We need a flip chip bonder for customers who package chips in medium runs. It takes bumped dies off a sawn 300 mm wafer, turns them bumps down, puts flux on the bumps and sets them on a substrate strip for reflow later. Dies are 10 to 20 mm square. Customers want 4,000 an hour, placed within ±10 µm, with a press force they can set from 2 to 15 N. The flux film should be 50 to 70 µm, and whatever holds the film has to come out by hand for washing every shift.

Wafers arrive on standard film frames (400 mm across, 380 over the flats, 1.5 thick), 13 to a cassette at 10 mm pitch. Strips are 30 to 200 mm wide, up to 300 long and 0.3 to 1.0 thick. They come in on the operator's left and leave on the right, on a line between 900 and 965 mm high. The bay gives us 1.8 m of width, 1.9 m of depth and 2.3 m of height over everything that sticks out, cables and hoses aside, and the floor takes 3 tonnes. It's a clean room at 20 to 26 °C with 220 V three-phase and air at 5 to 6 bar, but no vacuum line. Nobody may be able to reach the moving parts through the strip openings; use ISO 13857.

We'll build about 60 a year, and I want the build cost under 150,000 euros. We're a machine builder with our own machining and sheet-metal shop. There's no money for moulds or press dies at that volume, and only two fitters for final assembly, so keep modules something they can finish and test on the bench.

## Design

**How much time a die gets**

At 4,000 dies an hour a die leaves every 0.9 s. One die's round trip is: take it, dip it, look at it from below, place it, return. I allow 5 kg for a head moving across its beam and 25 kg for a whole gantry. With 80 N on the head and a cap of 2 m/s, the longest crossing of about 300 mm takes 0.28 s. Two of those and two short moves come to 0.84 s. The vertical strokes are 25, 34 and 27 mm, down and up, at 300 mm/s and ramps aside: another 0.57 s. That is 1.4 s before any settling or pressing, so a single head cannot do it. Two heads have 1.8 s each, with 0.4 s left for ramps, settling and pressing.

**Moving the wafer, not the picking point**

The ejector needles, the flippers and the wafer camera must agree on one point. If the wafer stood still, all of them would have to travel over 300 mm. I fix the point and move the wafer on an x-y table with ±153 mm of travel. The expander ring that stretches the tape has a 332 mm bore: at the wafer's edge the 24 mm ejector reaches 150 + 12 = 162 mm from centre, inside a radius of 166. Four 20 mm cylinders pull the frame down round the ring with 4 × 236 mm² × 0.5 MPa = 470 N. The ejector drops 140 mm, to 15 mm below the table, when wafers change.

Turning over a complete head would put another axis into the placement accuracy. A small flipper does it instead: an arm of 90 mm reach turns 180° and offers the die, bumps down, 180 mm from the picking point. One flipper stands on each side, and they alternate. Its 6.4 mm suction cup holds 32 mm² × 0.08 MPa = 2.6 N against a 20 mm die's weight of 0.007 N; leakage past the bumps is to be tested. An eccentric with 0.6 mm throw gives the needles 1.2 mm of lift.

**Strips, and beams from the rear**

Strips cross the machine at 920 mm height. Two vacuum chucks, 400 mm between centres, leave 100 mm between 300 mm strips. The front rail is fixed and the rear one moves for width. Each chuck lifts its strip 2 mm off the belts, under sprung steel leaves that hold its edges. Three stops level the chuck; its 32 mm cylinder pushes with 804 mm² × 0.5 MPa = 400 N.

A beam carried at both ends would stiffen the heads, but its front rail would stand where the operator changes chucks and flux plates. I use two cantilevered beams on a rear bridge, each reaching 550 mm forward of it. The price is yaw. The guide blocks are 100 mm apart and the farthest nozzle is 555 mm from the rails' middle, so 1 µm at the blocks becomes 5.6 µm at the nozzle. A camera on each head reads marks on the strip, and an upward camera corrects the die, but this remains the weak point for accuracy.

Each beam is 6061, pocketed from behind. A bonded 2.5 mm steel plate closes it to a box and balances the steel of rails and magnets on the front, so that warmth does not bow it. The beam serves either side when turned over: one machining program instead of two. A gantry running into its stop at full speed and thrust brings ½ × 25 × 2² + 750 × 0.015 = 61 J to a 65 J shock absorber. At 27 kg it would be overloaded, so the gantry must be weighed before release and slowed if need be.

In the head, a ball screw gives 40 mm of lift and a voice coil gives the press force over its own 1 mm stroke. The coil is rated 8 N continuous and 25 N peak. At 15 N it may press for (8/15)² = 28% of the cycle, or 0.5 s.

**Flux that comes out by hand**

A hardened stainless plate with a recess 0.06 mm deep slides 60 mm under a bottomless cup, whose lapped rim wipes the film level. Sprung balls hold plate and cup, and both pull out to the front without tools.

**What we make, and how**

The base is grey iron GJL-300 with 45 mm outer walls, rear columns and bridge in one piece. A welded base would need many joints and the same stress relief and machining. With no money for moulds, it is poured on a foam pattern, not a permanent one. That asks for generous fillets, 15 mm in the rooms, and raised pads so that only the seats are machined. The work deck is 20 mm steel, because it then grows with the iron.

Most brackets, slides and head parts are milled from 6061, a few of them black anodised, with several inside corners at 6.5 mm for a 12 mm cutter. The stage's saddle, table and rotor are cast tooling plate, which stays flat when its middle is cut out. Pillars, feet and the ejector's round parts are turned.

Covers are 1.5 and 2 mm sheet, cut and folded with an inside radius of one thickness, on a welded frame of 30 mm tube. This needs no press dies of its own. The hood is aluminium, to keep it light on its hinges, with an antistatic polycarbonate window.

Motors, guides, ball screws, cylinders, optics, valves and most electronics are bought. With no vacuum line, an air-driven ejector makes -85 kPa from the compressed air.

**Assembly for two fitters**

Feet and base come first, then air panel, ejector, wafer stage and cassette lift. The work deck arrives with conveyor, flux units, flippers and loader already on it. Gantries and bench-tested heads follow, then cover frame, power cabinet, walls, top housing and rear doors, computers, front covers and hood, and last the calibration.

**Against the brief**

- Rate, 4,000 an hour: to be tested; 1.4 s of motion in 1.8 s. Picks, one every 0.9 s alongside the heads' work, must still be timed, and changes of strip and wafer added.
- Placement, ±10 µm: to be tested, with yaw the main risk. Between 20 and 26 °C the beam can also grow by up to 550 × 0.000023 × 6 = 76 µm; an error budget must show how often to recalibrate.
- Force, 2 to 15 N: the top is met for presses up to 0.4 s, which is all the rate leaves; the low end is to be tested on the load cells.
- Dies to 20 mm: met for size; the flux recess is 34 mm square and the 8 mm tip fits on a 10 mm die. The upward camera looks through a 24 mm opening and misses the corners of a 20 mm die, 28 mm apart, so finding its position from the inner bumps is to be tested, as is lifting it unbroken on five needles within a 4 mm square.
- Flux film: to be tested; the recess is 60 µm deep. Removal by hand: met.
- Frames and cassette: met. The lift travels 130 mm for the 120 mm between first and last slot.
- Strips: met at 120 mm wide, for which chucks are fitted; other widths need chucks of their own, which aren't drawn yet. The rails open from 28 to 208 mm, the heads cover 300 mm at each station, and strips of 0.3 to 1.0 mm lift the leaves by 0.25 to 0.95 mm.
- Line height: met, 920 mm of 900 to 965, from the operator's left to right.
- Space, 1.8 × 1.9 × 2.3 m: met with the doors shut. 1.61 m wide, 1.69 m deep from monitor to cable gland, 2.04 m to the top of the signal tower. An open rear door makes it about 2.1 m deep; the buyer must say whether there is room.
- Mass: met, 2,600 kg of 3,000.
- Supplies: met, 220 V three-phase at 5 kW and air at 5 to 6 bar.
- Reach through the strip openings: missed. The belts, the rear rail and its screws run in the clear tunnels behind the openings, where a hand can touch them. Further in, end walls and bars leave slots under 20 mm, which call for 120 mm to anything moving. At the outer end of its travel, the right head's carriage comes within √(104² + 56²) = 118 mm, and if the gantry runs 15 mm into its stop, within √(89² + 56²) = 105 mm. Ending travel and stop 18 mm sooner would cure that, at the cost of the strip's last 18 mm. Instead, before release a plate must close each opening to a slot at most 6 mm high, for which ISO 13857 asks 10 mm to anything moving; the rails end 800 − 780 = 20 mm behind the wall's outer face. The slot's lower lip must slope on both sides, because wide thin strips sag between the belts; whether they thread it without shifting their dies is to be tested.
- Cost: not costed; it must be, against 150,000 euros, before release. Folded covers, reversible beams and bought axes serve it.
- Bench modules: met for cassette lift, work deck and heads; missed for wafer stage and gantry drives, which are built up on the base. They need plates of their own.
- Clean room: not shown. The buyer must name the class, and particles have to be counted.

One more trade-off: the electronics bay on top is open at the rear and in the roof. It lets air through and is easy to reach, but dust can fall in. Threads for covers are provided at the rear, but not in the roof. Since 230 V computers and their backup supplies stand in it, where a reaching hand or a dropped screw could end in a shock or a fire, both openings must get covers held by screws before release: a plain one on the roof, closing its vent holes too, and a perforated one at the rear, boxed out over the sequence computer's leads but no further than the cable gland. The cooling has to be worked out with them on. The model still lacks both these covers and the plates with sloped lips at the strip openings.

design.py (build123d, millimetres) builds the pieces and their assembly, and ends with product, the parts list, where each made piece names the folder of its shop programs. Its other words: bodies: what moves as one, the first standing still; joins: how the copies of a body hold; joints: a tree, each at 0 in the pose drawn; stops: copies that meet at the end of a range; couples: gears, screws, belts and cables; followers: pushed along until they touch; springs: their two ends; cables: drawn only; order: each copy with the way it comes from, and how far; show: about six seconds of the product at work; bends: pressed aside as the other moves; yearly: how many are made in a year; spec: the ratings, loads, sizes and flows of such a product; drives: what moves each axis; tools: tool points with their payload. Part 1 of 14:

FILE: design.py
"""Automatic dual-head flip chip bonder.

+x runs from the operator to the rear doors, +y to the operator's left; strips travel toward -y.
Sections: sizes, features, layout (places, screws and joints, in the order of assembly), pieces, assembly, product.
"""
import math
from contextlib import contextmanager
from itertools import cycle, pairwise

from build123d import *


# ================================================================ SIZES
# ---- Body
HALF_WIDTH, FRONT, REAR, ROOF, SKIRT = 800, -630, 600, 1600, 110
SHEET, THICK_SHEET, SEAM = 1.5, 2, 0.8
WALL_BOTTOM, WALL_TOP, WALL_FLANGE, SHORT_FLANGE, WALL_LIP = 120, 1471, 60, 56, 28
SHOULDER, BROW, NOSE, KNEE, TOE = (-120, WALL_TOP), (-600, 1226), (FRONT, 1180), (FRONT, 544), (-600, SKIRT)  # side profile, x and z
VENT_HOLE, VENT_PITCH, VENT_ROW, VENT_CORNER = 7, 11, 9.5, 35
PANEL_LEDGE, PANEL_SCREW_EDGE = 14, 7

# ---- Flush panels and their openings: (x range, z range)
BLANK_COVER = ((-135, 231), (1203, 1293))
PORT_PANEL = ((-458, 191), (603, 1149))
LOW_PANEL = ((-458, 191), (153, 580))
TALL_PANEL = ((254, 493), (603, 1149))
RECESS = ((254, 493), (153, 573))
RIGHT_PORT = ((-125, 148), (859, 958))
UPPER_VENT = ((-135, 231), (1090, 1264))
INLET_PANEL = ((-127, 233), (WALL_BOTTOM, 857))
LIFT_PANEL = ((-506, -190), (168, 518))
LEFT_PORT_TOP, LEFT_PORT_CORNER, COVER_CORNER, COVER_SCREW_INSET = 1008, 40, 10, 40
TONGUE = (-610, (602, 1090))  # the left wall reaches forward into the cassette door
LID_SKIRT = ((-20, 1428), (-125, 1428), (-569.5, 1182))  # the left wall's edge under the cassette lid
FRONT_FIELD, REAR_FIELD, TALL_FIELD, VENT_MARGIN = (-412, -148), (-102, 150), 141, 31  # perforated fields: x ranges, a width, and the left side's margin
FIELDS_Z = {"top": (988, 1098), "tall": (855, 1098), "middle": (653, 813), "low": (207, 520), "inlet": (157, 837), "lift": ((202, 328), (358, 484))}
BACKING_X, STIFFENER_Z, WALL_SCREWS_Z = (-535, 570), (140, 1140), {"rear": (560, 880, 1200), "front": (575, 1110), "base": 300}
RIGHT_BACKING, LEFT_BACKING, BACKING_PORT_Z = ((1175, 1175), (-165, 260), 1320), ((545, 150), (-165, 265), 1290), (145, 850)  # shoulders, tongue and top

# ---- Rear doors
DOOR_DEPTH, DOOR_Z, SUPPLY_TOP = 17, (SKIRT + 1, 1260), 251
REAR_DOOR_Y = ((-HALF_WIDTH, -265), (-262, 285), (288, HALF_WIDTH))
REAR_VENT_Y = ((-688, -380), (-152, 164), (378, 706))
UPPER_VENT_Z, LOWER_VENT_Z, SHORT_VENT_Z = (826, 984), (210, 715), (344, 715)
FAN_HOUSING_Y, FAN_HOUSING, FAN_Z, FAN_PITCH, FAN_HOLES = (-490, -42, 530), (380, 156, 21), 1119, 190, 105
LOUVRE, LOUVRE_PITCH, SHORT_LOUVRE = (124, 13, 6), 17, 84
PULL_Y, PULL_Z, PULL_CUTOUT, DATA_CUTOUT = (-305, -220, 324), 904, (28, 92), (16, 17)
STOP_BUTTON, KEY_LOCK, DOOR_KEYHOLES = (695, 990), (335, 997), ((-394, 1230), (-210, 1230))
CATCH_Z, CATCHES = 488, {"Door catch": 20.5, "Long door catch": 60.5}
LATCH_CAM, LATCH_DEPTHS, LATCH_REACHES = (12, 3), (17.5, 20.5), (40, 60)  # width and thickness; behind the door's face, and length, of the latches and the key lock
PIVOT_BRACKET, PIVOT_BRACKET_OFFSET = (40, 120, 17), 78  # stem, and its crossbar's length and width; from the pivot
PIVOT_INSET, PIVOT_PIN, PIVOT_BUSH, STRAP, HEAVY_STRAP, STRAP_NOSE = 8, 5, 7, 3, 6, (12, 30)  # nose: width and length
BUSH_CLIP = (0.3, 2)  # barb and slit
STRAPS = {"Pivot strap": (84, 12, STRAP), "Heavy pivot strap": (84, 20, HEAVY_STRAP), "Long pivot strap": (130, 24, HEAVY_STRAP)}  # the thick ones carry a door and a hand on their overhang
DOOR_SWING = {"right rear door": 205, "middle rear door": 100, "left rear door": 205, "right front door": 100, "left front door": 100, "cassette door": 100}
GLAND_AT, SOCKETS_AT, AIR_INLETS_AT, DATA_PORTS_AT = (385, 212), ((510, 210), (563, 210)), ((630, 203), (668, 203)), ((434, 214), (459, 214))
GLAND_HOLE, KEYHOLE, FAN_OPENING, SUPPLY_SCREWS_AT = 32.5, 12, (320, 128), ((310, 725), (132, 165))
SUPPLY_BOSS = (24, 56)  # two on the base carry the supply panel

# ---- Top housing
BAY_BOTTOM, ROOF_FRONT, BAY_FRONT = 1264, 78, 13.5
BAY_REBATE, BAY_OPENING = ((-756, 756), (1293, 1571)), ((-744, 744), (1308, 1559))
BAY_POST_Y, BAY_TAB_Y = (370, 445), ((-220, -164), (259, 470))
ROOF_OPENING, ROOF_VENT = ((100, 565), (-360, 240)), ((330, 522), (-620, -380))
EYE_BOLTS_AT = ((546, -646), (546, -459), (409, -646), (188, -646))
TOWER_AT, TOWER_POLE, TOWER_BODY, TOWER_LENS, TOWER_D, GROMMET_HOLE = (125, 757), 238, 73, 40, 50, 12

# ---- Hood and front
HOOD_Y, CONSOLE_Y, LID_Y = (-705, 190), (193, 320), (323, HALF_WIDTH)
HOOD_AXIS, HOOD_OPEN, HOOD_REAR, HOOD_BOTTOM = (-25, 1453), 65.5, -14, 1156
HOOD_WINDOW = ((80, 448), (-580, 65))  # down the slope from the shoulder, and y
HOOD_HOLE, HOOD_HOLE_AT = 10, (140, -675)  # a spare hole beside the window
HINGE_INSET, HINGE_LEAF_SCREWS, HANDLE_SPAN, HANDLE_Z = 110, 42, 170, 1168
FRONT_DOOR_Z, FRONT_DOOR_WIDTH, DOOR_WINDOW, PULL_INSET, PANE = (553, 1148), 446, ((-350, -60), (-230, 230)), 40, 4
CONSOLE_STOP_Z, CONSOLE_BUTTONS_Z, MONITOR_LEAD_Z, FRONT_SCREWS_Y, COVER_LIP = 940, (860, 815, 770), 1010, (-660, 0, 560), 22
MONITOR_AT, MONITOR_TURN, MONITOR_POST = (-845, 425, 1290), 45, (-660, 256, 1080)

# ---- Base casting and cover frame
BASE_X, BASE_Y, BASE_WALL, PARTITION = (-568, 578), 765, 45, 40
BASE_FLOOR, BASE_CEILING, DECK = 155, 470, 510
PARTITIONS_Y, PARTITION_X = (-450, 270), -50
FEET_X, FEET_Y, FOOT_D, FOOT_THREAD = (-450, 495), 720, 120, 30
BRIDGE_X, BRIDGE_Y, BRIDGE_Z, COLUMN = (215, 425), (-BASE_Y, 400), (840, 1000), 180
BRIDGE_LEDGE = (26, 45)  # under the right gantry's outer stop: reach and depth
DECK_CORBEL, DECK_CORBELS_Y = (35, 60, 30), (-560, -200, 160)  # on the bridge, under the work deck's rear edge: reach, width, depth
CAST_PAD, CAST_FILLET, RAIL_SHOULDER = 3, 15, (8, 3)  # machined pads stand so high; rails lie against a shoulder so wide and high
LIFTING_AT, LIFTING_THREAD, CAST_BOSS = ((-455, 476), (-712, 712)), 24, (80, 28)  # for four eye bolts DIN 580, 90 across
TUBE_WAY_AT, STEPPER_WAY_AT, DECK_WAY, CABINET_WAYS = (-272, 138), (150, -640), 60, ((478, 530), (-300, 100, 520))  # lines pass the deck here
TUBE, TUBE_WALL, TUBE_CORNER, FRAME_Y, FOOT_PLATE = 30, 4, 5, 753, 5
# Cored windows in the base's walls and partitions
WINDOW_Z, SIDE_WINDOWS, REAR_WINDOWS = (185, BASE_CEILING - 2), ((-420, -70), (130, 480)), ((-700, -480), (-390, 240), (330, 700))
LONG_PARTITION_WINDOWS, CROSS_PARTITION_WINDOWS = (((-490, -245), (60, 470)), (195, 452)), (((-680, -500), (-230, -50), (50, 210), (350, 680)), (210, 452))  # spans, and their height
CORE_PRINT, LIFT_MOTOR_WAY, RIB_WIDTH, SCREW_PAD, POST_PAD = 70, 120, 50, 36, (78, 75)
SHELF_Z, HINGE_RAIL_Z, HEADER_Z, SILL_Z = 1306, 1430, 1149, 546  # tops of the cross rails
FRONT_POST_X, REAR_POST_X, HINGE_POST_X, PLATE_RAIL_X = BASE_X[0] + TUBE / 2, BASE_X[1] - TUBE / 2, BAY_FRONT + SHEET + TUBE / 2, 458
RAFTER_KNEE_X, RAFTER_FOOT_Z = -310, 1168

# ---- Process datums
PICK_X, PICK_Y, TAPE_Z = -215, -200, 800  # ejector axis and tape plane
TRACK_Z, STRIP_X, STRIP_WIDTH, STRIP_RANGE, STRIP_LENGTH = 920, -115, 120, (28, 208), 300  # board line 900 to 965
STRIP_FEED = {"left": (-950, 400), "right": (0, 600)}  # from the inlet to the second stopper, and from there out
STRIP_THICK, BOND_SITES = 0.4, (4, 12, 24)  # columns, rows, pitch
STRIP_LIFT = 2  # the chuck raises the strip off the belts and presses its edges against two spring leaves
CHUCK_TOP = TRACK_Z + STRIP_LIFT
STATION = 200  # each chuck's middle, to either side of the pick point
SIDES = {"left": 1, "right": -1}

# ---- Catalogue sizes
# Profile rail guides: rail width, rail height, screw pitch, rail screw, overall height, block width, block holes across, block screw
GUIDES = {12: (12, 8, 100, 3, 13, 27, 20, 3), 15: (15, 12.5, 120, 3, 24, 34, 26, 4), 20: (20, 17.5, 120, 5, 30, 44, 32, 5)}  # rail holes between screws left off
# Their blocks: size, length, rows of holes. Where two share a rail they are the short kind, set far apart, with room for a grease gun between them.
BLOCKS = {"Guide block 12": (12, 34, (-7.5, 7.5)), "Short guide block 12": (12, 25, (0,)), "Guide block 15": (15, 40, (0,)), "Guide block 20": (20, 53, (0,))}
BUFFERS = {12: (10, 11.5, 3), 15: (14, 18, 4), 40: (20, 40, 6)}  # diameter, height, stud
THREAD_PITCH = {2: 0.4, 2.5: 0.45, 3: 0.5, 4: 0.7, 5: 0.8, 6: 1, 8: 1.25, 10: 1.5, 14: 1.5, 16: 2, 20: 1.5, 24: 3, 30: 3.5}
FINE_THREADS = (14, 20)  # of the shock absorbers
TAP_DRILL = {2: 1.6, 2.5: 2.05, 3: 2.5, 4: 3.3, 5: 4.2, 6: 5, 8: 6.8, 10: 8.5, 14: 12.5, 16: 14, 20: 18.5, 24: 21, 30: 26.5}
CLEARANCE_HOLE = {2: 2.4, 2.5: 2.9, 3: 3.4, 4: 4.5, 5: 5.5, 6: 6.6, 8: 9}
CAP_HEAD = {2: (3.8, 1.5), 2.5: (4.5, 2), 3: (5.5, 2.5), 4: (7, 3), 5: (8.5, 4), 6: (10, 5), 8: (13, 6)}  # ISO 4762: diameter, key
COUNTERBORE = {2: 4.4, 2.5: 5, 3: 6, 4: 8, 5: 9.5, 6: 11, 8: 14}
COLLAR, WAY_CORNER = {3: 1.2, 4: 1.6, 5: 1.8}, 8  # how high a tapped collar stands behind 2 mm sheet; the corners of punched cable ways
SCREW_LENGTHS = (4, 5, 6, 8, 10, 12, 16, 20, 25, 30, 35, 40, 45, 50, 55, 60, 70, 80, 90, 100, 110, 120, 130)
MILL_CORNER, PLATE_CORNER, QUENCH_FILLET, PANEL_HOLE = 6.5, 6, 0.5, 22.5  # inside corners for a 12 mm cutter, outside corners, roots on hardened pieces, holes for 22 mm devices
SERVO = (40, 30, 46, 8, 25)  # 100 W servo: flange, pilot, hole circle, shaft, shaft length
SERVO_LENGTHS, ENCODER_CAP = (70, 100), 20  # without and with brake
NEMA_11, NEMA_17 = (28, 23, 2.5, 45), (42, 31, 3, 40)  # flange, hole square, screw, body length; both have a pilot of 22 and a shaft of 5
SCREW_HEIGHT, NUT_BLOCK_TOP = 22, 45  # 12 mm ball screw on size 10 support units, above their seat
SUPPORT_LENGTH, SCREW_TO_MOTOR = 25, 78  # from the end of the ball track
SUPPORT_PILOT, SUPPORT_FLANGE, SUPPORT_WINDOW = 56, (76, 10, 66), 24  # the flanged support unit's body; diameter, height and screw circle; a key reaches the coupling through the window
# Compact cylinders: body, bore, rod, stroke, length, bolt square, bolt, rod proud when in
CYLINDERS = {"Ejector cylinder": (36, 20, 10, 150, 179.5, 25.5, 4, 4.5), "Expander cylinder": (36, 20, 10, 15, 44.5, 25.5, 4, 4.5), "Chuck cylinder": (45, 32, 16, 20, 40, 34, 4, 13),
             "Stopper cylinder": (16, 6, 4, 10, 36, 10, 2.5, 9), "Jaw cylinder": (18, 10, 5, 4, 16, 12, 2.5, 1)}
CYLINDER_SWITCH = (4, 2.5, (3, 25))  # in its slot: width, depth, and its ends from the cylinder's bottom
CAMERA, LENS, C_MOUNT, TIP, BELT_THICK = 29, 80, 25.4, (8, 7, 3), 1  # TIP: face, height, socket
TIP_SPIGOT = 3.3  # stretches the rubber by a tenth
TIP_CUP = (6.4, 0.6)  # diameter and depth: it holds 2.6 N at -80 kPa
LENSES, LENS_LIGHT = {"Head lens": (75, 36), "Wafer lens": (200, 32)}, 15  # working distance and the light's diameter; the light's length
PRISM_LENS, PRISM_BLOCK, PRISM_INDEX = 65, 30, 1.517  # the upward lens's working distance from its barrel's end; the prism's glass lengthens it
STEPPER_PILOT, BALL_NUT, DOWEL, DOWEL_TIGHT = 22, 24, 8, 7.98  # ISO 2338 m6 pins are pressed into an undersize reamed hole
AIR_TUBE, PORT_INSET, ELBOW, BARB = 4, 5, (14, 8.5), 9  # ELBOW: its mouth, out and up from the seat
OVERTRAVEL = 1  # from a small slide's working end to its buffer
SENSOR, SENSOR_OFFSET = (4, 14, 7), 10  # thread, reach and tail from the collar; a home sensor looks at its block so far beside the rail
SENSOR_GAP, SENSOR_COVERED = 0.5, {"Guide block 12": 9, "Short guide block 12": 6}  # under the block; and from its middle at the stop, 3 inside the end of its steel body

# ---- Wafer stage, about the pick point
STAGE_TRAVEL, STAGE_BLOCKS, STAGE_LEAD, STAGE_SCREW_HALF = 153, 150, 10, 194  # the shock absorbers begin 3 beyond the loading place
STAGE_RAILS_X, STAGE_RAILS_Y, STAGE_SCREW_X, STAGE_SCREW_Y = 285, 210, 345, 270
STAGE_RIB, STAGE_RIB_Z, SADDLE_Z, TABLE_Z = 720, 580, (610, 645), (675, 690)
SLEW_RING, SLEW_CIRCLES = (336, 376, 416, 15), (356, 398)  # bore, raceway, outside, height; inner and outer bolt circle
TURN_MARK = -15  # the home sensor sees a spare bolt hole of the inner ring at this angle
ROTOR_Z, ROTOR_PULLEY, TURN_PULLEY, TURN_MOTOR_Y, TURN_RANGE = (705, 717, 727), 381.2, 18.4, -265, 10  # HTD 3M: 400 and 20 teeth
ROTOR_TEETH, ROTOR_GROOVE, ROTOR_D = 400, (2, 1.2, 10), 400  # groove: width, depth, length
EXPANDER_RING, EXPANDER_CIRCLE, EXPANDER_STROKE, CARRIER_Z, CARRIER_D = (332, 344), 470, CYLINDERS["Expander cylinder"][3], (776, 790), 430
FILM_FRAME, FRAME_SLOT, WAFER, TAPE, DIE = (350, 400, 380, 1.5), 382, (300, 0.775), 0.1, 12  # film frame 300: bore, outside, flats, thickness
NUT_BLOCK, MOTOR_MOUNT, STAGE_MARGIN = (40, 44, 5), (12, 66, 43), 25  # length, width, and underside or height; a plate's edge beyond its rail
FREE_SUPPORT, SUPPORT_WEBS = 20, (16, 22)  # its length; the two webs between the fixed support's bearings and its motor mount
TABLE_LENGTH, TABLE_TONGUE, TURN_BRACKET = 420, (50, 38), ((-36, -24), 5)  # tongue: width, and reach beyond the motor; bracket: leg and plate
SADDLE_Y = (-STAGE_RAILS_Y - STAGE_MARGIN, STAGE_SCREW_Y + 35)
STAGE_STOP, SUPPORT_SHOULDER, SUPPORT_CROWN = (60, 66), 32.5, (35, 39.5)  # a yoke on each support of the x screw: width and top; it stands on the shoulders and clears the crown
STOP_LUG, STOP_LUG_Z = (50, 60), (620, 638)  # cast on the base for the y axis: width and root; its absorber's axis and its top
EXPANDER_LOBE, EXPANDER_FLANGE, JAW_WAY = 44, (374, 5, 360), 44  # flange: diameter, height, screw circle
WAFER_WAY = (316, 5.5)  # the carrier is sunk where the wafer comes in, which sags 1 to 3 on its tape: width and depth
CLAMP_SLOT = FILM_FRAME[3] + 1  # the frame enters on the gripper's jaw, half way up
CLAMP_HEIGHT, CLAMP_LEAD_IN, CLAMP_EDGE, CLAMP_FLARE = 10, 3.5, 60, (6, 130, 152)  # flare: depth, start and end
CLAMP_SCREW_X, CLAMP_SCREWS, CARRIER_CORNER = 200, (4, 82), (75, 20)  # screws: number and pitch; the corners' cut and its radii

# ---- Ejector, about the pick point
EJECTOR_STROKE, EJECTOR_PLATE_X, EJECTOR_BLOCK_Z = 140, (-78, -54), 525  # on its buffer the cap is 15 under the wafer table, and the cylinder has 10 to spare
EJECTOR_FOOT_Z, EJECTOR_CYLINDER_X, EJECTOR_CYLINDER_Z, EJECTOR_EARS, EJECTOR_OPENING = 203, 3, 248, 62, ((-90, 130), (-50, 50))
CAM_Z, CAM_D, CAM_WIDTH, CAM_THROW, CAM_NECK, CAM_HUB_Z = 610, 16, 8, 0.6, 11, (7, 14)
EJECTOR_HOUSING_X, EJECTOR_HOUSING_Z = (-18, 20), (582, 640)
EJECTOR_WIDTH, CAM_ROOM_X, EJECTOR_BLOCKS, EJECTOR_TAIL = 44, -12, (-68, 8), (82, 9)  # the housing's tail lies on the blocks: its reach downward, and its root's radius
EJECTOR_PLATE, EJECTOR_EAR, EJECTOR_FOOT = (80, 60, 572), (12, 20), (38, 20)  # widths under and over the deck, top; an ear's overhang and height; the foot's square and its arm's height
EJECTOR_PAD, EJECTOR_EAR_HOLE = ((-96, -50), (50, 92)), 10  # the ears' M8 screws leave 1 each way for setting
ECCENTRIC = (14, 8, 0.75, 5)  # diameter, height, throw, screw
NEEDLE_SUNK, HOLDER_FLATS, CAP_HOLE = 0.3, 10, 0.9  # the tips under the tape; the holder's flats pass the vacuum and give the fingers a grip
KEY_PIN, KEY_PIN_HOLE, KEYWAY, ROD_SPIGOT, HOLDER_SCREW_Z = (2.5, 8), 2.48, 2.54, (5, 20), 774  # one pin in the tube keys both needle holder and cap
EJECTOR_D, EJECTOR_FLATS, CAP_Z, CAP_BORE, CAP_ROOF, PUSH_ROD, NEEDLE = 24, 21, 758, 18, 1.5, 8, (0.7, 17)
TUBE_THREAD, TUBE_STUD, TUBE_SPIGOT, TUBE_BORE, ROD_GUIDE, VACUUM_PORT_Z = 20, 12, 12, 12, 16, 662
FOLLOWER, FOLLOWER_Z, NEEDLE_HOLDER_Z, NEEDLE_SOCKET = (13, 6, 1.5), CAM_Z + CAM_D / 2 - CAM_THROW, 757, (0.75, 5)  # FOLLOWER: diameter, flange, cheeks
ROD_SEAL, ROD_SEAL_Z, CAP_SEAL, CAP_SEAL_Z, CAP_SCREW_Z = (6.5, 1), 648, (15.5, 1.5), 766.5, 761.5  # O-rings: bore and cord
RETURN_SPRING = (1, 11.5, 6, 26)  # wire, outside, active coils, free length: 14 N as fitted
NEEDLES_AT = [(0, 0), (-2, -2), (-2, 2), (2, -2), (2, 2)]

# ---- Cassette lift and loader
CASSETTE_AT, LIFT_TRAVEL, LIFT_LEAD, LIFT_SCREW = (-365, 535), 130, 5, 200
LIFT_SHAFTS, LIFT_POSTS, LIFT_SHAFT_D = ((-70, 70), (-160, 85)), ((-110, 110), (-165, 100)), 20  # x and y from the screw
LIFT_BOTTOM_Z, YOKE_Z, LIFT_TOP_Z, PLATFORM_Z = (270, 285), (325, 340), (DECK, DECK + 15), (648, 660)  # the slots come to loading height from 5 to 125
SLOTS, SLOT_PITCH, FIRST_SLOT, CASSETTE_PINS, LIFT_POST_THREAD = 13, 10, 20, ((-160, 150), (160, 150)), 10
LOAD_Z = CARRIER_Z[1] + EXPANDER_STROKE  # underside of a frame on its way in
LOADER_Y, LOADER_TRAVEL, LOADER_PULLEYS_Y = 242, (-562, 43), (-355, 320)  # it grips at 40, has the frame on the table at -545, and lets go at -559
GUIDE_LEDGE_Z, JAW_BEVEL, JAW_GAP, CARRIER_LEAD_IN = LOAD_Z - 0.5, (3.46, 2), 4.5, 1.5  # a frame steps down to the guide, and rides up the jaw's bevel and the carrier's chamfer
FRAME_GUIDE_Y, FRAME_GUIDE_FLOOR = (202, 330), 12
LIGHT_BARRIER_AT = (CASSETTE_AT[0], 339)  # upright, before all 13 slots: a frame 6 out of its slot, or the gripper, holds the lift; guide and deck are 15 away
SENSOR_ARM, SENSOR_ARM_Y, SENSOR_ARM_Z, EMITTER_WAY = 16, (-34, -10, 7), (95, 107), 28  # width; back, front and tip from the beam; the arm over the deck; the notch in the base
JAW_CYLINDER_AT, JAW_REACH, GRIPPER_DROP, FRAME_GUIDE_Z, GUIDE_PILLARS = 46, 72, 31.5, 786, ((-465, 300), (-265, 300))
PLATFORM_SIZE, LIFT_SCREW_WAYS, LIFT_BUFFER_X = (380, 360), (40, 60), 50  # the screw passes top plate and platform
LIFT_MARGINS = {"bottom": 15, "yoke": 20, "opening": 25, "top": 23}  # beyond the posts, shafts, posts and opening
SLOT_LEDGE, GUIDE_WALL, GUIDE_FLARE = 8, 5, (4, 15)  # flare: depth and length
GRIPPER_HEEL, GRIPPER_POST, GRIPPER_PLATE, JAW_WIDTH, JAW_SHEETS = -30, (20, 34), (10, 8), 32, (3, 2)  # plate: over the block and under the cylinder; sheets: jaw and finger
LOADER_OFFSET, GRIPPER_CLAMP_AT = 65, (-24, -33)  # rail and belt run so far in front of the jaw, over a trough
TROUGH_X, TROUGH_Y, TROUGH_Z, TROUGH_FLANGE, TROUGH_SCREWS = (-500, -400), (-450, 330), (817.5, 825.5), 14, (3, 330)  # z: its floor's underside and its lip's top

# ---- Work deck and conveyor
WORK_DECK_Z, WORK_DECK_X, TRACK_END = (850, 870), (-420, -150, 212), 780
DECK_INLET_X = -138  # 31 from the cassette, so that the lift cannot pinch a finger there
PILLARS, PILLAR_D, PILLAR_THREAD = ((-385, -700), (-95, -725), (-95, 300), (-95, 725), (185, 725)), 40, 16
CLAMP_LEAF, LEAF_PRELOAD = (0.15, -3, 1.8), 0.35  # thickness, start and drop of its lip; the strip lifts it so far: 10 to 20 N on each edge
LEAF_RELIEF = 1  # each rail is stepped down so far under the lip
RAIL_Z, RAIL_THICK, BELT_PULLEY, BELT_WIDTH, GUIDE_STRIP = (882, round(CHUCK_TOP + STRIP_THICK + CLAMP_LEAF[2] - LEAF_PRELOAD, 2)), 12, 16, 3, 1490
WIDTH_GUIDES_Y, WIDTH_SCREWS_Y, WIDTH_SCREW_Z, WIDTH_MOTOR_X, WIDTH_LEAD = (-620, 560), (-721, 630), 890, 150, 2
WIDTH_NUT, WIDTH_SCREW, RAIL_REBATE = (34, 20, 26), 237, (6, 905, 30)  # the nut's housing: width, height, length; the rear rail's ends: depth, top, length
BELT_DRIVE_AT, SNUB_AT = (290, 898), (271.5, 903)  # y and z on each rail
PORT_SENSOR, PORT_SENSOR_Y, PORT_SENSOR_SCREW, PORT_LEAD_Y = ((-6, 40), 14, 11), 772, 20, 756  # its ends from the lens, width and height
DECK_EYES_AT, DECK_EYE_THREAD = ((-270, -680), (-270, 310), (190, -480), (190, 480)), 10  # for four eye bolts
CHUCK_LIFT, STOPPER_LIFT = CYLINDERS["Chuck cylinder"][3] - OVERTRAVEL, CYLINDERS["Stopper cylinder"][3]
CHUCK_CARRIER, CHUCK_CARRIER_Z, CHUCK_PINS_Y, CHUCK_SCREWS_Y = (108, 260), (890, 899), (-90, 90), (-120, 120)  # raised, it stays under the rear rail
CHUCK_PIN, CHUCK_PIN_PROUD, CHUCK_BUSH, CHUCK_CYLINDER_Z = 55, 6, 12, 858  # the guide pins also locate the chuck
CHUCK_STOPS_AT, CHUCK_STOP = ((-40, 0), (40, -110), (40, 110)), (8, 40, 13, 5.5, 6, 11)  # shoulder screws ISO 7379: shoulder, head and thread, each with its length
CHUCK_RELIEF = (8, 4)  # in the chuck, over each of their tips: diameter and depth
CHUCK_SIZE, CHUCK_GROOVES, CHUCK_PORT = (STRIP_WIDTH - 9, STRIP_LENGTH - 16), (6, 16, 264), (-24, 11)  # grooves: number, pitch, length; port: x and z
RAIL_RELIEF_Y, RAIL_RELIEF_Z, RAIL_SPINE_Y, RAIL_SPINE = (-565, 190), CHUCK_TOP - CHUCK_LIFT + 1, (-590, 250), (8, 935)  # the rear rail passes over the lowered chucks
RAIL_LEDGE, RAIL_HORN, RELIEF_CORNER, PILLAR_SPIGOT, VACUUM_GROOVE, CHUCK_PORT_DEPTH = (4, 5), 5, 10, (16, 4), (3, 1), 16
SHOE_SEAT = (2, 64, 6)  # the rear rail hangs on its shoes' tops by a recess, which gives its height: depth, length, corner
DECK_APRON_Y, DECK_TONGUE, CHUCK_POCKET, MOTOR_POCKET = (-725, FRAME_GUIDE_Y[1]), (23, 40), (74, 50, 12), 32  # tongue: tip from the pick point, and width; pocket: length, width, offset
GUIDE_LIP, GUIDE_SCREWS, RAIL_SHOE, WIDTH_BRACKET = (6.5, 20, 3), (7, 240), ((-21, 17), 50, 17), (10, 52, 36)  # lip: overhang, lead-in, thickness; screws: number and pitch
FRONT_RAIL_SCREWS_Y = (-680, -440, -200, 40, 340, 680)  # close enough to make the rail a rib of the deck
STATION_SENSOR_Y, SIGHT_NOTCH = -139, 10  # from the chuck's middle: between the belts at every width, it sees the strip's leading end through a notch so wide
# Guards behind the strip ports: y, roof, rear face, and the lower edges of rear and end wall
GUARD_SHEET, GUARD_SKIRT, GUARD_LINTEL = 4, 872, 928
PORT_GUARDS = {"left": ((520, 790), 1014, WORK_DECK_X[2] + GUARD_SHEET, WORK_DECK_Z[0], GUARD_SKIRT), "right": ((-790, -710), 966, BRIDGE_X[0], 915, 910)}
GUARD_SCREWS = {"left": ([(550, 885), (750, 885)], [(650, 860)]), "right": ([(-745, 885)], [(-745, 928)])}  # front and rear: y and z
GUARD_BAR, GUARD_BARS_AT = (8, 250, 6), ((522, 908.5), (522, 889), (-712, 908.5), (-694, 889))  # diameter, length, stud; the rear rail slides over them

# ---- Flippers, flux units and cameras: sizes across are from the pick point
FLIP_REACH, FLIP_DROP, FLIP_LIFT, FLIP_WEB_Z, FLIP_SLIT = 90, 60, 5, (22, 30), 1
FLIP_Z = TAPE_Z - OVERTRAVEL + FLIP_DROP + FLIP_LIFT  # the nozzle lands on dies from 0.04 to 3 thick
FLIP_STAND_X, FLIP_STAND_BACK, FLIP_MOTOR_X, FLIP_ACTUATOR, FLIP_PORT_Z, FLIP_ARM = -120, 13, -18, (-80, 89), 20, (10, 8)  # from the arm's hub
PICK_BUFFER = (8, 17, 4, 2)  # the nozzle's spring buffer: diameter, length, stud, stroke
PICK_STEM = 2.5  # -85 kPa draws it in with 0.42 N, against 1.1 N of preload
FLIP_NECK = FLIP_DROP - TIP[1] - PICK_BUFFER[1] - PICK_BUFFER[3] - 1
FLUX_X, FLUX_Y, FLUX_TRAVEL, FLUX_Z, FLUX_RECESS = -225, 250, 60, 915, (34, 0.06)
FLUX_PLATE, FLUX_SLIDE, FLUX_PULLEYS_Y, CUP_EARS, CUP_HOLDER_Z = 8, (-35, 90), (235, 405), 56, (52, 62)
CUP_HOLDER_LEG, CUP_HOLDER_FRONT, CUP_HEIGHT, CUP_WALL, CUP_FLANGE_Z = (26, 38), -22, 24, 4, (2.5, 6.3)
LOAD_CELL, REJECT_CUP = (12, 8, 3), (50, 30, 2, 6)  # each head checks its force on one: diameter, height, stud; and drops bad dies in one: diameter, height, wall, spigot
SMALL_PULLEY, SMALL_TEETH, BELT_PITCH, SLIDE_WIDTH, BELT_OFFSET, MOTOR_WEB, PULLEY_RISE, BELT_TAKE_UP = 12, 20, 2, 44, 35, 6, 2, 2  # belt slides of flux units and loader
UP_CAMERA_X, REJECT_CUP_X, IONISER_X, IONISER_SIZE, IONISER_STUD = -162, 130, -400, (30, 50, 80), 6
CAMERA_Z = {lens: round(z, 1) + LENSES[lens][0] + LENS_LIGHT + LENS + CAMERA / 2 for lens, z in (("Head lens", CHUCK_TOP + STRIP_THICK), ("Wafer lens", TAPE_Z + WAFER[1]))}  # each at its lens's distance from what it sees
FLIP_WIDTH, FLIP_PLATE, FLIP_FOOT, FLIP_BLOCK_Z, FLIP_HUB = 44, 10, (48, 12, 35), 52, (-15, 9, 20)  # foot: length, height, screws; hub: its tail, half height, and where the arm starts
FLIP_DOWEL, FLIP_DOWEL_HOLES, FLIP_DOWELS_AT = (6, 20), (5.98, 6.02), ((-141, -15), (-141, 15))  # reamed tight in the deck and to slide in the stand: the nozzle returns within 0.07
CAMERA_POST, CAMERA_POST_X, CAMERA_POST_Z, CAMERA_SEAT = 28, (25, 50, 72), (30, 110), (-22, -12, 18)  # width; front, back and heel; the heel's slope; the seat's root, bottom and top
BELT_CLAMP = (20, 15.5, 10, 11)  # length, top, thickness, screws' height
FLUX_NEST, DIMPLE = (4, 10, 7, 0.7), 1.5  # the carrier's two end walls, their height, and the plate's play; a plunger's ball clicks into a dimple

# ---- Gantries and heads: head sizes are from the nozzle axis, +y toward the beam
GANTRY_RAILS_X, GANTRY_BLOCKS, GANTRY_RANGE, HEAD_RANGE = (240, 400), 50, (50, 350), (-235, 140)
HEAD_AT = {"left": (-55, 200), "right": (PICK_X, 2 * FLIP_REACH)}  # nozzle x, and its distance from the pick point
GANTRY_SADDLE_Z, BEAM_Z, BEAM_X, BEAM_WIDTH, BEAM_OFFSET = (1030, 1050), (1050, 1170), (-335, 425), 70, 115
HEAD_RAILS, HEAD_BLOCKS, CARRIAGE_HALF, CARRIAGE_Y, CARRIAGE_Z = 86, 41, 62, (46, 56), (984, 1186)
NOZZLE_Z, HEAD_STROKE, HEAD_LEAD, FORCE_STROKE, LIFT_BLOCKS = 950, 40, 6, 1, (-44, 4)
HEAD_SCREW_AT, HEAD_CAMERA_X, HEAD_BLOCK_Z, HEAD_MOTOR_Z, HEAD_BRACKET = (-38, 24), 45, 1095, 1172, (10, 22)  # HEAD_BRACKET: wall, and hole for the coupling
HEAD_BODY_Z, HEAD_SHELF, HEAD_EAR_Z, BOND_SHAFT_Z = (1000, 1115), 8, (1070, 1080), (978, 1052)
BEAM_POCKETS, BEAM_WEB, BEAM_FLANGE, BOND_SHAFT, VACUUM_BORE = (6, 94, 86), 16, 10, 5, 1.5  # pockets: number, pitch, length
LINEAR_MOTORS, SCALE_X = {"Gantry": ((480, 80, 10), (140, 70, 19)), "Beam": ((512, 48, 8), (110, 44, 15))}, 272  # track and forcer: length, width, height
HEAD_WIDTH, HEAD_EAR, HEAD_NUT, HEAD_MOTOR_SEAT = 34, (14, 8.5), 12, (42, 55)  # ear: beyond the screw; seat: width and drop
HEAD_SUPPORT, HEAD_JOURNAL, HEAD_LOCK_NUT, HEAD_BRACKET_SCREWS = (25, 6, 18, 24), 4, 5, 19  # support: flange, its height, pilot, hole circle; the screws lie so far under the motor
SPINDLE_PILOTS, SPINDLE_PILOT_HEIGHT, ROTOR_NOSE = (STEPPER_PILOT, 10), 1.5, 14  # of turn motor and voice coil
SPLINE_BALLS = (1.2, 5.4, 22)  # the balls, their circle, and the length of a row
TRACK_SCREWS, MAGNETS, BACK_PLATE = (4, 144), 3, (2.5, 245)  # pairs of screws and their pitch; the magnets' height; the beam's back plate: thickness and end
READ_HEAD, READ_GAP, READ_SCREWS_Z = (36, 14, 29), 0.8, 1181
# Shock absorbers: thread, stroke, body, cap, lock nut, joules. At 2 m/s and peak thrust a gantry brings 61 J, a head 12 J; at 0.5 m/s the wafer stage 11 J in y and 9 J in x.
ABSORBERS, ABSORBER_NUT = {"Gantry": (20, 15, 70, 6, 27, 65), "Slide": (14, 10, 60, 5, 19, 15)}, 6
ABSORBER_REACH, ABSORBER_SEAT = {"Gantry": 57, "Slide": 16}, 22  # from what holds it to its plunger's tip; the thread that holds a slide's
GANTRY_STOP_AT, STOP_POST = (305, 1070), (32, 82)  # x and z; diameter and height
BEAM_LUG, BEAM_STOP_AXIS = (24, 41), 29  # at each end of the guide face, for an absorber: width and height

# ---- Air panel
AIR_WINDOW, AIR_TRAY, AIR_TRAY_Z = (-172, 268), ((-460, -330), (-150, 235)), 168
FILTER_SETS = ((-440, 130, -24), (-478, -84, -4))  # x and y of each set's joint, and its flipper regulator's offset
FILTER_PORT_Z, FILTER_BODY, FILTER_PITCH, FILTER_BACK, FILTER_PORT = 310, 53, 63, 41, 16.66  # ports G3/8
STAND_Y, STAND_TOP, STAND_FOOT, FILTER_EARS = (-10, 30), 44, 40, 70  # from the set's joint
REGULATOR_BACK, REGULATOR_Z, REGULATOR_THREAD, REGULATOR_BODY, REGULATOR_PORT = 66, 46, 30, 40, (9.73, -32)  # port: G1/8, and its height
LARGE_ELBOW, SMALL_ELBOW, Y_BRANCHES, Y_LEAN = (27, 30), (32, 19), 21, 12  # an elbow's mouth, out and aside from its seat
REGULATOR_BONNET, BONNET_BEAD = (20, 36), (22, (30, 33))  # diameter and height; the bead that keeps the knob on
VALVE_PLATE_X, VALVE_PLATE_Y, VALVE_PLATE_BOTTOM = -240, (-88, 205), 215
MANIFOLD, MANIFOLDS_AT, VALVE_PITCH, VALVE_PORTS = (98, 72), ((3, 428), (-14, 308)), 10.5, (10, 22)  # compressed air, and vacuum
VALVE_PLUG_Z, SECOND_SOLENOIDS, SECOND_SOLENOID_TOP = 20, (0, 1, 2, 7), 62  # the four nozzles' stations on the vacuum manifold have a release valve
RELEASE_GALLERY, VACUUM_SENSOR = (29, 10), (9, 54)  # its place in the manifold's end; a sensor's diameter and top
VALVE_DUCT_AT, SENSOR_BOARD_AT, SENSOR_BOARD, BOARD_SUPPORTS = (138, 345), (186, 380), (32, 170, 1.6), {"Board support": 8, "Tall board support": 28}
BOARD_CORNER, BOARD_SOCKETS, BOARD_CONNECTOR_AT, BOARD_HOLES = 2, (16, 9, 4), (-10, 45), ((0, -80), (-11, -30), (-11, 19), (0, 80))  # sockets: number, pitch, x
VACUUM_EJECTOR_AT, VALVE_FLANGE = (-298, 35), (32, 18, (-60, 180))  # flange: width, and its screws
DUMP_VALVE_AT, DUMP_VALVE, EJECTOR_VALVE = (-400, -230), (54, 44, 100), (18, 26, 20)

# ---- Electronics bay
TRAY_Z, TRAY_X, RIGHT_TRAY_Y, LEFT_TRAY_Y, TRAY_NOTCH = 1322, (95, 578), (-725, 147), (150, 725), (273, 400)
CABLE_WAY_X, CABLE_WAYS_Y, CABLE_WAY = (490, 540), (-280, 340), 90
STAND_FEET, STAND_SCREWS_X, IO_PLATE_FOOT = ((140, 172), (498, 528)), (155, 515), 40
IO_SPARE_THREAD_AT = (183, 1496)
UPRIGHT_PC, UPRIGHT_PC_AT = (420, 111, 212), (585, -135, 1365)  # length, width, height; middle of its lower rear edge
FLAT_PC, FLAT_PC_AT = (410, 363, 171), (520, -518, TRAY_Z)
UPRIGHT_PC_PLUGS = [(-38, 160), (-12, 175), (-12, 125), (14, 170), (14, 120), (40, 165), (40, 110), (-32, 58), (-32, 24)]
FLAT_PC_PLUGS = [*((y, z) for y in range(60, 161, 20) for z in (62, 95)), (125, 145), (-22, 118), (-110, 60), (-70, 60), (-130, 100)]
UPS, UPS_FACE_X, UPS_Y = (284, 91, 169), 467, (-6, 85.5)
CONSOLE_SWITCH, CONSOLE_SWITCH_Y, NETWORK_SWITCH, NETWORK_SWITCH_Y = (80, 188, 41), 59, (100, 160, 35), -594
IO_PLATE_X, IO_PLATE_Y, IO_PLATE_TOP, IO_ROW_Z, IO_TERMINALS_AT = 480, (174, 715), 1570, 1499, (282, 1422)
# Bought I/O modules: width, height, depth, network sockets, terminal columns; and the y of each copy
IO_MODULES = {"Analogue input module": ((40, 98, 40, [(0, 11)], 2), [280]), "Analogue output module": ((40, 88, 40, [(0, 10)], 2), [332]),
              "Network hub": ((60, 104, 65, [(-2, 12), (-2, -6), (-2, -24)], 0), [396]), "Digital module": ((110, 104, 55, [(0, 18)], 6), [500, 630])}
RJ45, TERMINAL_PITCH, TERMINAL_ROWS = (16.8, 17.6), (13, 3.5), (9, -17)  # a socket's room; columns and rows; number and middle
SENSOR_MODULE, SENSOR_MODULE_Y, MODULE_SHEET, MODULE_FOOT, MODULE_SCREWS = (56, 98, 40), 223, 1, (9, 80), (66, 66)
MODULE_BOARD, MODULE_BOARD_HOLES = (52, 94), ((-21, 42), (-21, -42.5), (21, -42.5), (21, 42))
MODULE_SOCKETS, MODULE_LAMPS = ((4, 7.5, -7), (4, -13.5, -10)), (14, (16, -2.5, -6))  # number, pitch and middle of columns and rows; the lamps' column and rows
MODULE_NETWORK_AT, MODULE_SUPPLY_AT, MODULE_DIALS, MODULE_STATUS = (-5, 27.5), (16, -32), ((18.5, 33), (18.5, 22)), ((-13, 41), (-8, 41))
RJ45_PEGS = (3.45, 11.43, -1.8)  # hole, pitch, and place from the socket's middle
CONSOLE_SWITCH_PORTS, SIGNAL_TERMINALS = ((55, 12), (74, 12)), ((10, 5.6), (3, 10))  # number and pitch of columns and rows
DUCTS = {"Bay duct": (570, 60, 72), "Side duct": (230, 50, 72), "Cabinet duct": (1240, 60, 80), "Short duct": (240, 50, 60)}  # length, width, height
BAY_DUCT_AT, SIDE_DUCT_AT, DUCT_SLOT, DUCT_WALL, DUCT_LID, SNAP = (540, 436), (379, 178), (10, 18.5), 2, (1.5, 7), 0.6  # slot: width and pitch; lid: wall and depth; a barb's catch
BAY_BUNDLES = {"lower": (550, TRAY_Z + 12.5), "upper": (558, TRAY_Z + 36.5)}  # x and z
# Cable ties: width and height inside, bundle, rise over its middle, the y of each copy
TIES = {"Wide cable tie": ((47, 20), "lower", 0, (38, 122)), "Cable tie": ((21.5, 21.5), "upper", 0, (-62, 50, 134)), "White cable tie": ((22, 34), "upper", 6, (-44, 90))}
TIE_SADDLE, TIE_SCREW_AT = ((8, 24), (-6, 19), 3.5), (15, 11)  # under each wide tie: x and y from the tie's middle, and height

# ---- Power cabinet behind the rear doors
CABINET_X, CABINET_HALF, CABINET_DUCTS_Z, DIN_RAIL_Z, DIN_RAIL, SERVO_ROW_Z = 438, 660, (690, 990), 840, 1280, 1150
EARTH_STUD_AT, CABINET_FLANGE, PLATE_WAY, PLATE_WAYS_AT = (640, 770), 36, (120, 70), ((130, 1228), (-300, 590), (100, 590))
DIN_RAIL_SCREWS, CABINET_DUCT_SCREWS = (6, 240), 5  # number and pitch; in each of the two long ducts
SERVO_ROW, DEVICES_FROM_Y, DEVICE_GAP = (4, 110, -375), 635, 5  # the servo drives: number, pitch, middle
DRIVE_SIZES, PLUG_PITCH = {"Servo drive": (85, 168, 130, 3), "Stepper drive": (60, 168, 110, 5)}, 32  # width, height, depth, axes
# On the DIN rail, from the mains inlet on: width, height, depth, poles, copies
RAIL_DEVICES = {"Earth terminals": (62, 58, 50, 10, 1), "Mains terminals": (42, 58, 50, 4, 1), "Main breaker": (76, 130, 90, 3, 1), "Mains filter": (70, 150, 100, 4, 1), "Branch breakers": (108, 85, 75, 6, 1),
                "Contactor": (45, 85, 95, 6, 2), "Drive breakers": (80, 85, 75, 7, 1), "Safety controller": (68, 99, 115, 13, 1),
                "Power supply": (86, 125, 128, 5, 2), "Circuit protector": (70, 90, 80, 8, 1), "Head drive": (110, 120, 70, 8, 1), "Terminal strip": (250, 50, 45, 48, 1)}

# ---- Socket recess
SOCKET_PLATE_X, SOCKET_PLATE_Y, SOCKET_PLATE_BOTTOM = (328, 412), -695, 245
SIGNAL_SOCKETS_AT, POWER_SOCKET_AT = ((351, 345), (389, 345), (351, 307), (389, 307)), (370, 268)
ROUND_SOCKETS, SOCKET_FLOOR = {"Signal socket": (28, 17, 20), "Power socket": (38, 28, 22), "Line socket": (35, 24, 18)}, 6  # flange, barrel, reach
DRIVE_PLATE, STEPPER_DRIVES_X, RECESS_DUCT_AT = ((20, 508), (200, 440)), (175, 250), (295, -585)
DRIVE_PLATE_WAY, SOCKET_FLANGE = ((330, 440), (240, 320)), (94, 80)  # flange: width, and its screws

# ---- Screw patterns: how far apart a piece's screws stand, along and across its joint face
SCREW_EDGE = 7
PATTERNS = {"Ejector foot": (22, 0), "Motor mount": (0, 54), "Fixed support": (0, 46), "Stage nut": (0, 32), "Turn motor bracket": (26, 0),
            "Gripper jaw": (0, 20), "Rail shoe": (38, 0), "Width motor bracket": (0, 40), "Width nut": (25, 0), "Flipper stand": (0, 26), "Camera post": (27, 0),
            "Camera": (0, 18), "Belt clamp": (10, 0), "Cup holder": (0, 36), "Gantry forcer": (110, 40), "Beam forcer": (28, 32), "Gantry beam": (120, 36),
            "Read head": (20, 0), "Voice coil": (22, 0), "Head nut": (19, 0), "Head motor bracket": (30, 0), "Camera block": (16, 0), "Vacuum ejector": (0, 104), "Dump valve": (0, 58),
            "Signal terminals": (70, 0), "Monitor": (75, 75), "Work light": (480, 0), "Torque hinge leaf": (0, 30), "Sensor arm": (0, 12)}

# ---- Ways of the lines
CLAMP_LANES, CLAMP_BAR = (9, 5), 10  # the loader's two tubes: the first lane from the screw, and their pitch
SERVO_CABLE, FORCER_CABLE = 8, 6  # flex-rated: power, encoder and brake in one; a small forcer's power alone
# Clean-room cable carriers: a flat band with a pod for each line and a support chain in each edge. Each bends at ten times its thickest line or more.
POD_WALL, SUPPORT_CHAIN = 0.5, 6
HEAD_BAND, TABLE_BAND = (AIR_TUBE, 4, 4, 4, 4.5, 4.5, FORCER_CABLE, SERVO_CABLE), (4, 3, AIR_TUBE, AIR_TUBE, 3)
GANTRY_BAND, SADDLE_BAND = (*HEAD_BAND, SERVO_CABLE, 4.5), (SERVO_CABLE, *TABLE_BAND)
END_CLAMP, END_FLANGE, END_SCREWS = (28, 14, 3, 6), (28, 12), ((0, -8), (0, 8))  # length along the lines, height, rim round band and screws; height and thickness
# Their end clamps: band, its middle aside and above the seat, two screws
CARRIER_ENDS = {"Head carrier end": (HEAD_BAND, 137, 7, END_SCREWS), "Tray carrier end": (HEAD_BAND, 0, 7, ((0, -20), (0, 20))),
                "Beam carrier end": (GANTRY_BAND, 0, END_FLANGE[1] / 2, ((-48, 0), (48, 0))), "Shelf carrier end": (GANTRY_BAND, 0, 7, ((-44, 0), (44, 0))),
                "Table carrier end": (TABLE_BAND, 29, 7, END_SCREWS), "Saddle carrier end": (SADDLE_BAND, 35, 32, END_SCREWS), "Base carrier end": (SADDLE_BAND, -35, 7, END_SCREWS)}
HEAD_TONGUE, TONGUE_HOLE, LOOP_SPARE = (30, 1255), (20, 1212), 40  # width and top; diameter and height
CABLE_TRAY, CABLE_TRAY_X, CABLE_TRAY_Z = (73, 30, 14), (-265, 245), 1095  # behind each beam: width, leg and lip; its floor's top
GANTRY_LOOP_X, BEAM_WINDOW = 335, (84, 22)  # the lines cross the beam's root on its neutral axis
STAGE_LOOP_AT, DECK_CLAMP_AT, LOADER_CLAMP_Y = (-70, -190), (224, -360), 0
LINE_HOLE, STOPPER_HOLE = 16, 21  # in the work deck; a stopper's lies so far before it
GUARD_SWITCH, DOOR_SWITCHES_Y, LID_SWITCHES_Y = (14, 42), (-290, -225, 360), (160, 334)  # diameter and length

GUARD_MAGNETS = {"Guard magnet": 15, "Long guard magnet": 35}  # lengths; the hood's reaches over a pivot strap to its switch
WORK_LIGHT = (500, 24, 16)  # behind the header rail, facing the heads

# ================================================================ FEATURES
UP, DOWN, TO_REAR, TO_FRONT, TO_LEFT, TO_RIGHT = (0, 0, 1), (0, 0, -1), (1, 0, 0), (-1, 0, 0), (0, 1, 0), (0, -1, 0)
CUT = Mode.SUBTRACT


def about(middle, size):
    return (middle - size / 2, middle + size / 2)


def middle(span):
    return (span[0] + span[1]) / 2


def extent(span):
    return span[1] - span[0]


def inset(field, by):
    return tuple((low + by, high - by) for low, high in field)


def row(count, pitch, centre=0):
    return [centre + (k - (count - 1) / 2) * pitch for k in range(count)]


def grid(us, vs):
    return [(u, v) for u in us for v in vs]


def centred(sizes):
    return [about(0, size) for size in sizes]


def pattern_of(piece, u=0, v=0):
    """The places of a piece's screws about this middle."""
    return grid(*(about(at, apart) if apart else [at] for at, apart in zip((u, v), PATTERNS[piece])))


def circle_of(count, diameter, start=0):
    turns = [math.radians(start + 360 * k / count) for k in range(count)]
    return [(diameter / 2 * math.cos(a), diameter / 2 * math.sin(a)) for a in turns]


def corners(u, v, r=0):
    """A rectangle's corners with their radii; four radii run from (low, low) anticlockwise."""
    radii = r if isinstance(r, tuple) else (r,) * 4
    return [(*p, q) for p, q in zip(((u[0], v[0]), (u[1], v[0]), (u[1], v[1]), (u[0], v[1])), radii)]


def symmetric(half):
    """A section from its half at positive u."""
    return half + [(-u, *rest) for u, *rest in half[::-1]]


def sketch_plane(along, at):
    """Sketch coordinates are (y, z) along x, (x, z) along y and (x, y) along z."""
    return {"x": Plane.YZ.offset(at), "y": Plane.XZ.offset(-at), "z": Plane.XY.offset(at)}[along]


def outline(points):
    """A closed wire through (u, v) or (u, v, corner radius)."""
    spots, turns, edges = [Vector(p[0], p[1]) for p in points], [], []
    for k, (point, spot) in enumerate(zip(points, spots)):
        r = point[2] if len(point) > 2 else 0
        back, on = (spots[k - 1] - spot).normalized(), (spots[(k + 1) % len(spots)] - spot).normalized()
        half = math.radians(back.get_angle(on)) / 2
        turns.append([spot + back * r / math.tan(half), spot + (back + on).normalized() * (r / math.sin(half) - r), spot + on * r / math.tan(half)] if r else [spot])
    for turn, following in zip(turns, turns[1:] + turns[:1]):
        if len(turn) == 3:
            edges.append(Edge.make_three_point_arc(*turn))
        if (following[0] - turn[-1]).length > 1e-6:
            edges.append(Edge.make_line(turn[-1], following[0]))
    return Wire(edges)


def pad(faces, along, span, mode=Mode.ADD):
    plane = sketch_plane(along, min(span))
    extrude([plane * face for face in faces], amount=abs(span[1] - span[0]), dir={"x": TO_REAR, "y": TO_LEFT, "z": UP}[along], mode=mode)


def prism(points, along, span, mode=Mode.ADD, windows=(), vents=()):
    """An outline, less its windows and perforations, extruded over span."""
    holes = [Wire.make_circle(VENT_HOLE / 2, Plane((u, v, 0))) for u, v in vents]
    pad([Face(outline(points), [outline(w) for w in windows] + holes)], along, span, mode)


def slab(x, y, z, mode=Mode.ADD, r=0, along="z"):
    """A rectangular pad or pocket; r rounds the edges that run along the axis."""
    u, v, span = {"x": (y, z, x), "y": (x, z, y), "z": (x, y, z)}[along]
    prism(corners(sorted(u), sorted(v), r), along, span, mode)


def rod(d, along, span, at=((0, 0),), mode=Mode.ADD):
    pad([Face(Wire.make_circle(d / 2, Plane((u, v, 0)))) for u, v in at], along, span, mode)


def bore(d, along, span, at=((0, 0),)):
    rod(d, along, span, at, CUT)


def pockets(size, along, span, at, r=0):
    """Equal rectangular recesses: sockets, slots, terminal mouths."""
    pad([Face(outline(corners(about(u, size[0]), about(v, size[1]), r))) for u, v in at], along, span, CUT)


def cross_recess(slot, span, at):
    for size in (slot, slot[::-1]):
        pockets(size, "z", span, at)


def hexagon(flats, span, mode=Mode.ADD):
    prism(circle_of(6, flats / math.cos(math.pi / 6)), "z", span, mode)


def turned(profile, mode=Mode.ADD):
    """A section of (radius, z) revolved about z."""
    revolve(Plane.XZ * Face(outline(profile)), Axis.Z, mode=mode)


def shifted(a, b, c, first, second):
    """Where the lines a-b and b-c meet once they are moved to their left by first and second."""
    p, q = (b - a).normalized(), (c - b).normalized()
    return b + (q * first - p * second) / p.cross(q).Z


def bent(line, along, span, t=SHEET, r=None):
    """A sheet bent along one axis. The metal lies to the left of line; the inside radius is one thickness."""
    spots, r = [Vector(*p) for p in line], r or t
    ends = [spots[k] + Vector(UP).cross((spots[j + 1] - spots[j]).normalized()) * t for k, j in ((0, 0), (-1, -2))]
    near, far = [line[0]], [(ends[0].X, ends[0].Y)]
    for a, b, c in zip(spots, spots[1:], spots[2:]):
        inner, leftward = shifted(a, b, c, t, t), (b - a).cross(c - b).Z > 0
        near.append((b.X, b.Y, r + t if leftward else r))
        far.append((inner.X, inner.Y, r if leftward else r + t))
    prism([*near, line[-1], (ends[1].X, ends[1].Y), *far[::-1]], along, span)


def folded(points, along, at, inward, flanges, t=SHEET, windows=(), vents=()):
    """A panel with its outer face at `at` and square flanges, bent at one thickness. points run anticlockwise; flanges: {edge: depth}."""
    spots, count, plane = [Vector(p[0], p[1]) for p in points], len(points), sketch_plane(along, at)
    flat = [shifted(spots[k - 1], spots[k], spots[(k + 1) % count], 2 * t * ((k - 1) % count in flanges), 2 * t * (k in flanges)) for k in range(count)]
    deep, folds = Vector({"x": TO_REAR, "y": TO_LEFT, "z": UP}[along]) * inward, []
    for k, depth in flanges.items():
        before, a, b, after = (plane.from_local_coords(flat[(k + j) % count]) for j in (-1, 0, 1, 2))
        run = (b - a).normalized()
        out = run.cross(plane.z_dir)
        # Between two flanges, a blunt corner has a relief slit, and a sharp one closes to a hairline.
        turns = [run.get_angle(v) * (j % count in flanges) for v, j in ((a - before, k - 1), (after - b, k + 1))]
        a, b = (end + run * way * 0.3 * (0 < turn < 45) for end, way, turn in zip((a, b), (1, -1), turns))
        close = [(t * math.tan(math.radians(turn) / 2) - 0.2) * (turn >= 45) for turn in turns]
        section = [a - run * close[0] + out * u + deep * v for u, v in ((t, 2 * t), (2 * t, 2 * t), (2 * t, depth), (t, depth))]
        folds.append(Solid.revolve(Face(Wire.make_polygon([a, b, b + deep * t, a + deep * t])), 90, Axis(a + deep * 2 * t, out.cross(deep))))
        folds.append(Solid.extrude(Face(Wire.make_polygon(section)), b - a + run * sum(close)))
    prism([(f.X, f.Y, *p[2:]) for f, p in zip(flat, points)], along, (at, at + inward * t), windows=windows, vents=vents)
    add(folds)


def tray(u, v, along, at, inward, depth, **more):
    folded(corners(u, v), along, at, inward, dict.fromkeys(range(4), depth), **more)


def perforation(u, v, r=VENT_CORNER):
    """Hole centres of a staggered field within a rounded rectangle."""
    columns, rows = int((u[1] - u[0] - VENT_HOLE) / (VENT_PITCH / 2) + 1.5), int((v[1] - v[0] - VENT_HOLE) / VENT_ROW + 1.5)
    holes = [(middle(u) + (i - (columns - 1) / 2) * VENT_PITCH / 2, middle(v) + (j - (rows - 1) / 2) * VENT_ROW) for j in range(rows) for i in range(j % 2, columns, 2)]
    for cu, cv, q in corners(u, v, r):
        holes = [(a, b) for a, b in holes if max(abs(a - cu), abs(b - cv)) >= q or math.hypot(q - abs(a - cu), q - abs(b - cv)) <= q - 1]
    return holes


def fixing_holes(piece):
    """The clearance holes, counterbores and tapped holes that the layout's screws ask of this piece."""
    add([Solid.make_cylinder(d / 2, depth, Plane(origin=mouth, z_dir=way)) for _, d, mouth, way, depth in HOLES[piece]], mode=CUT)
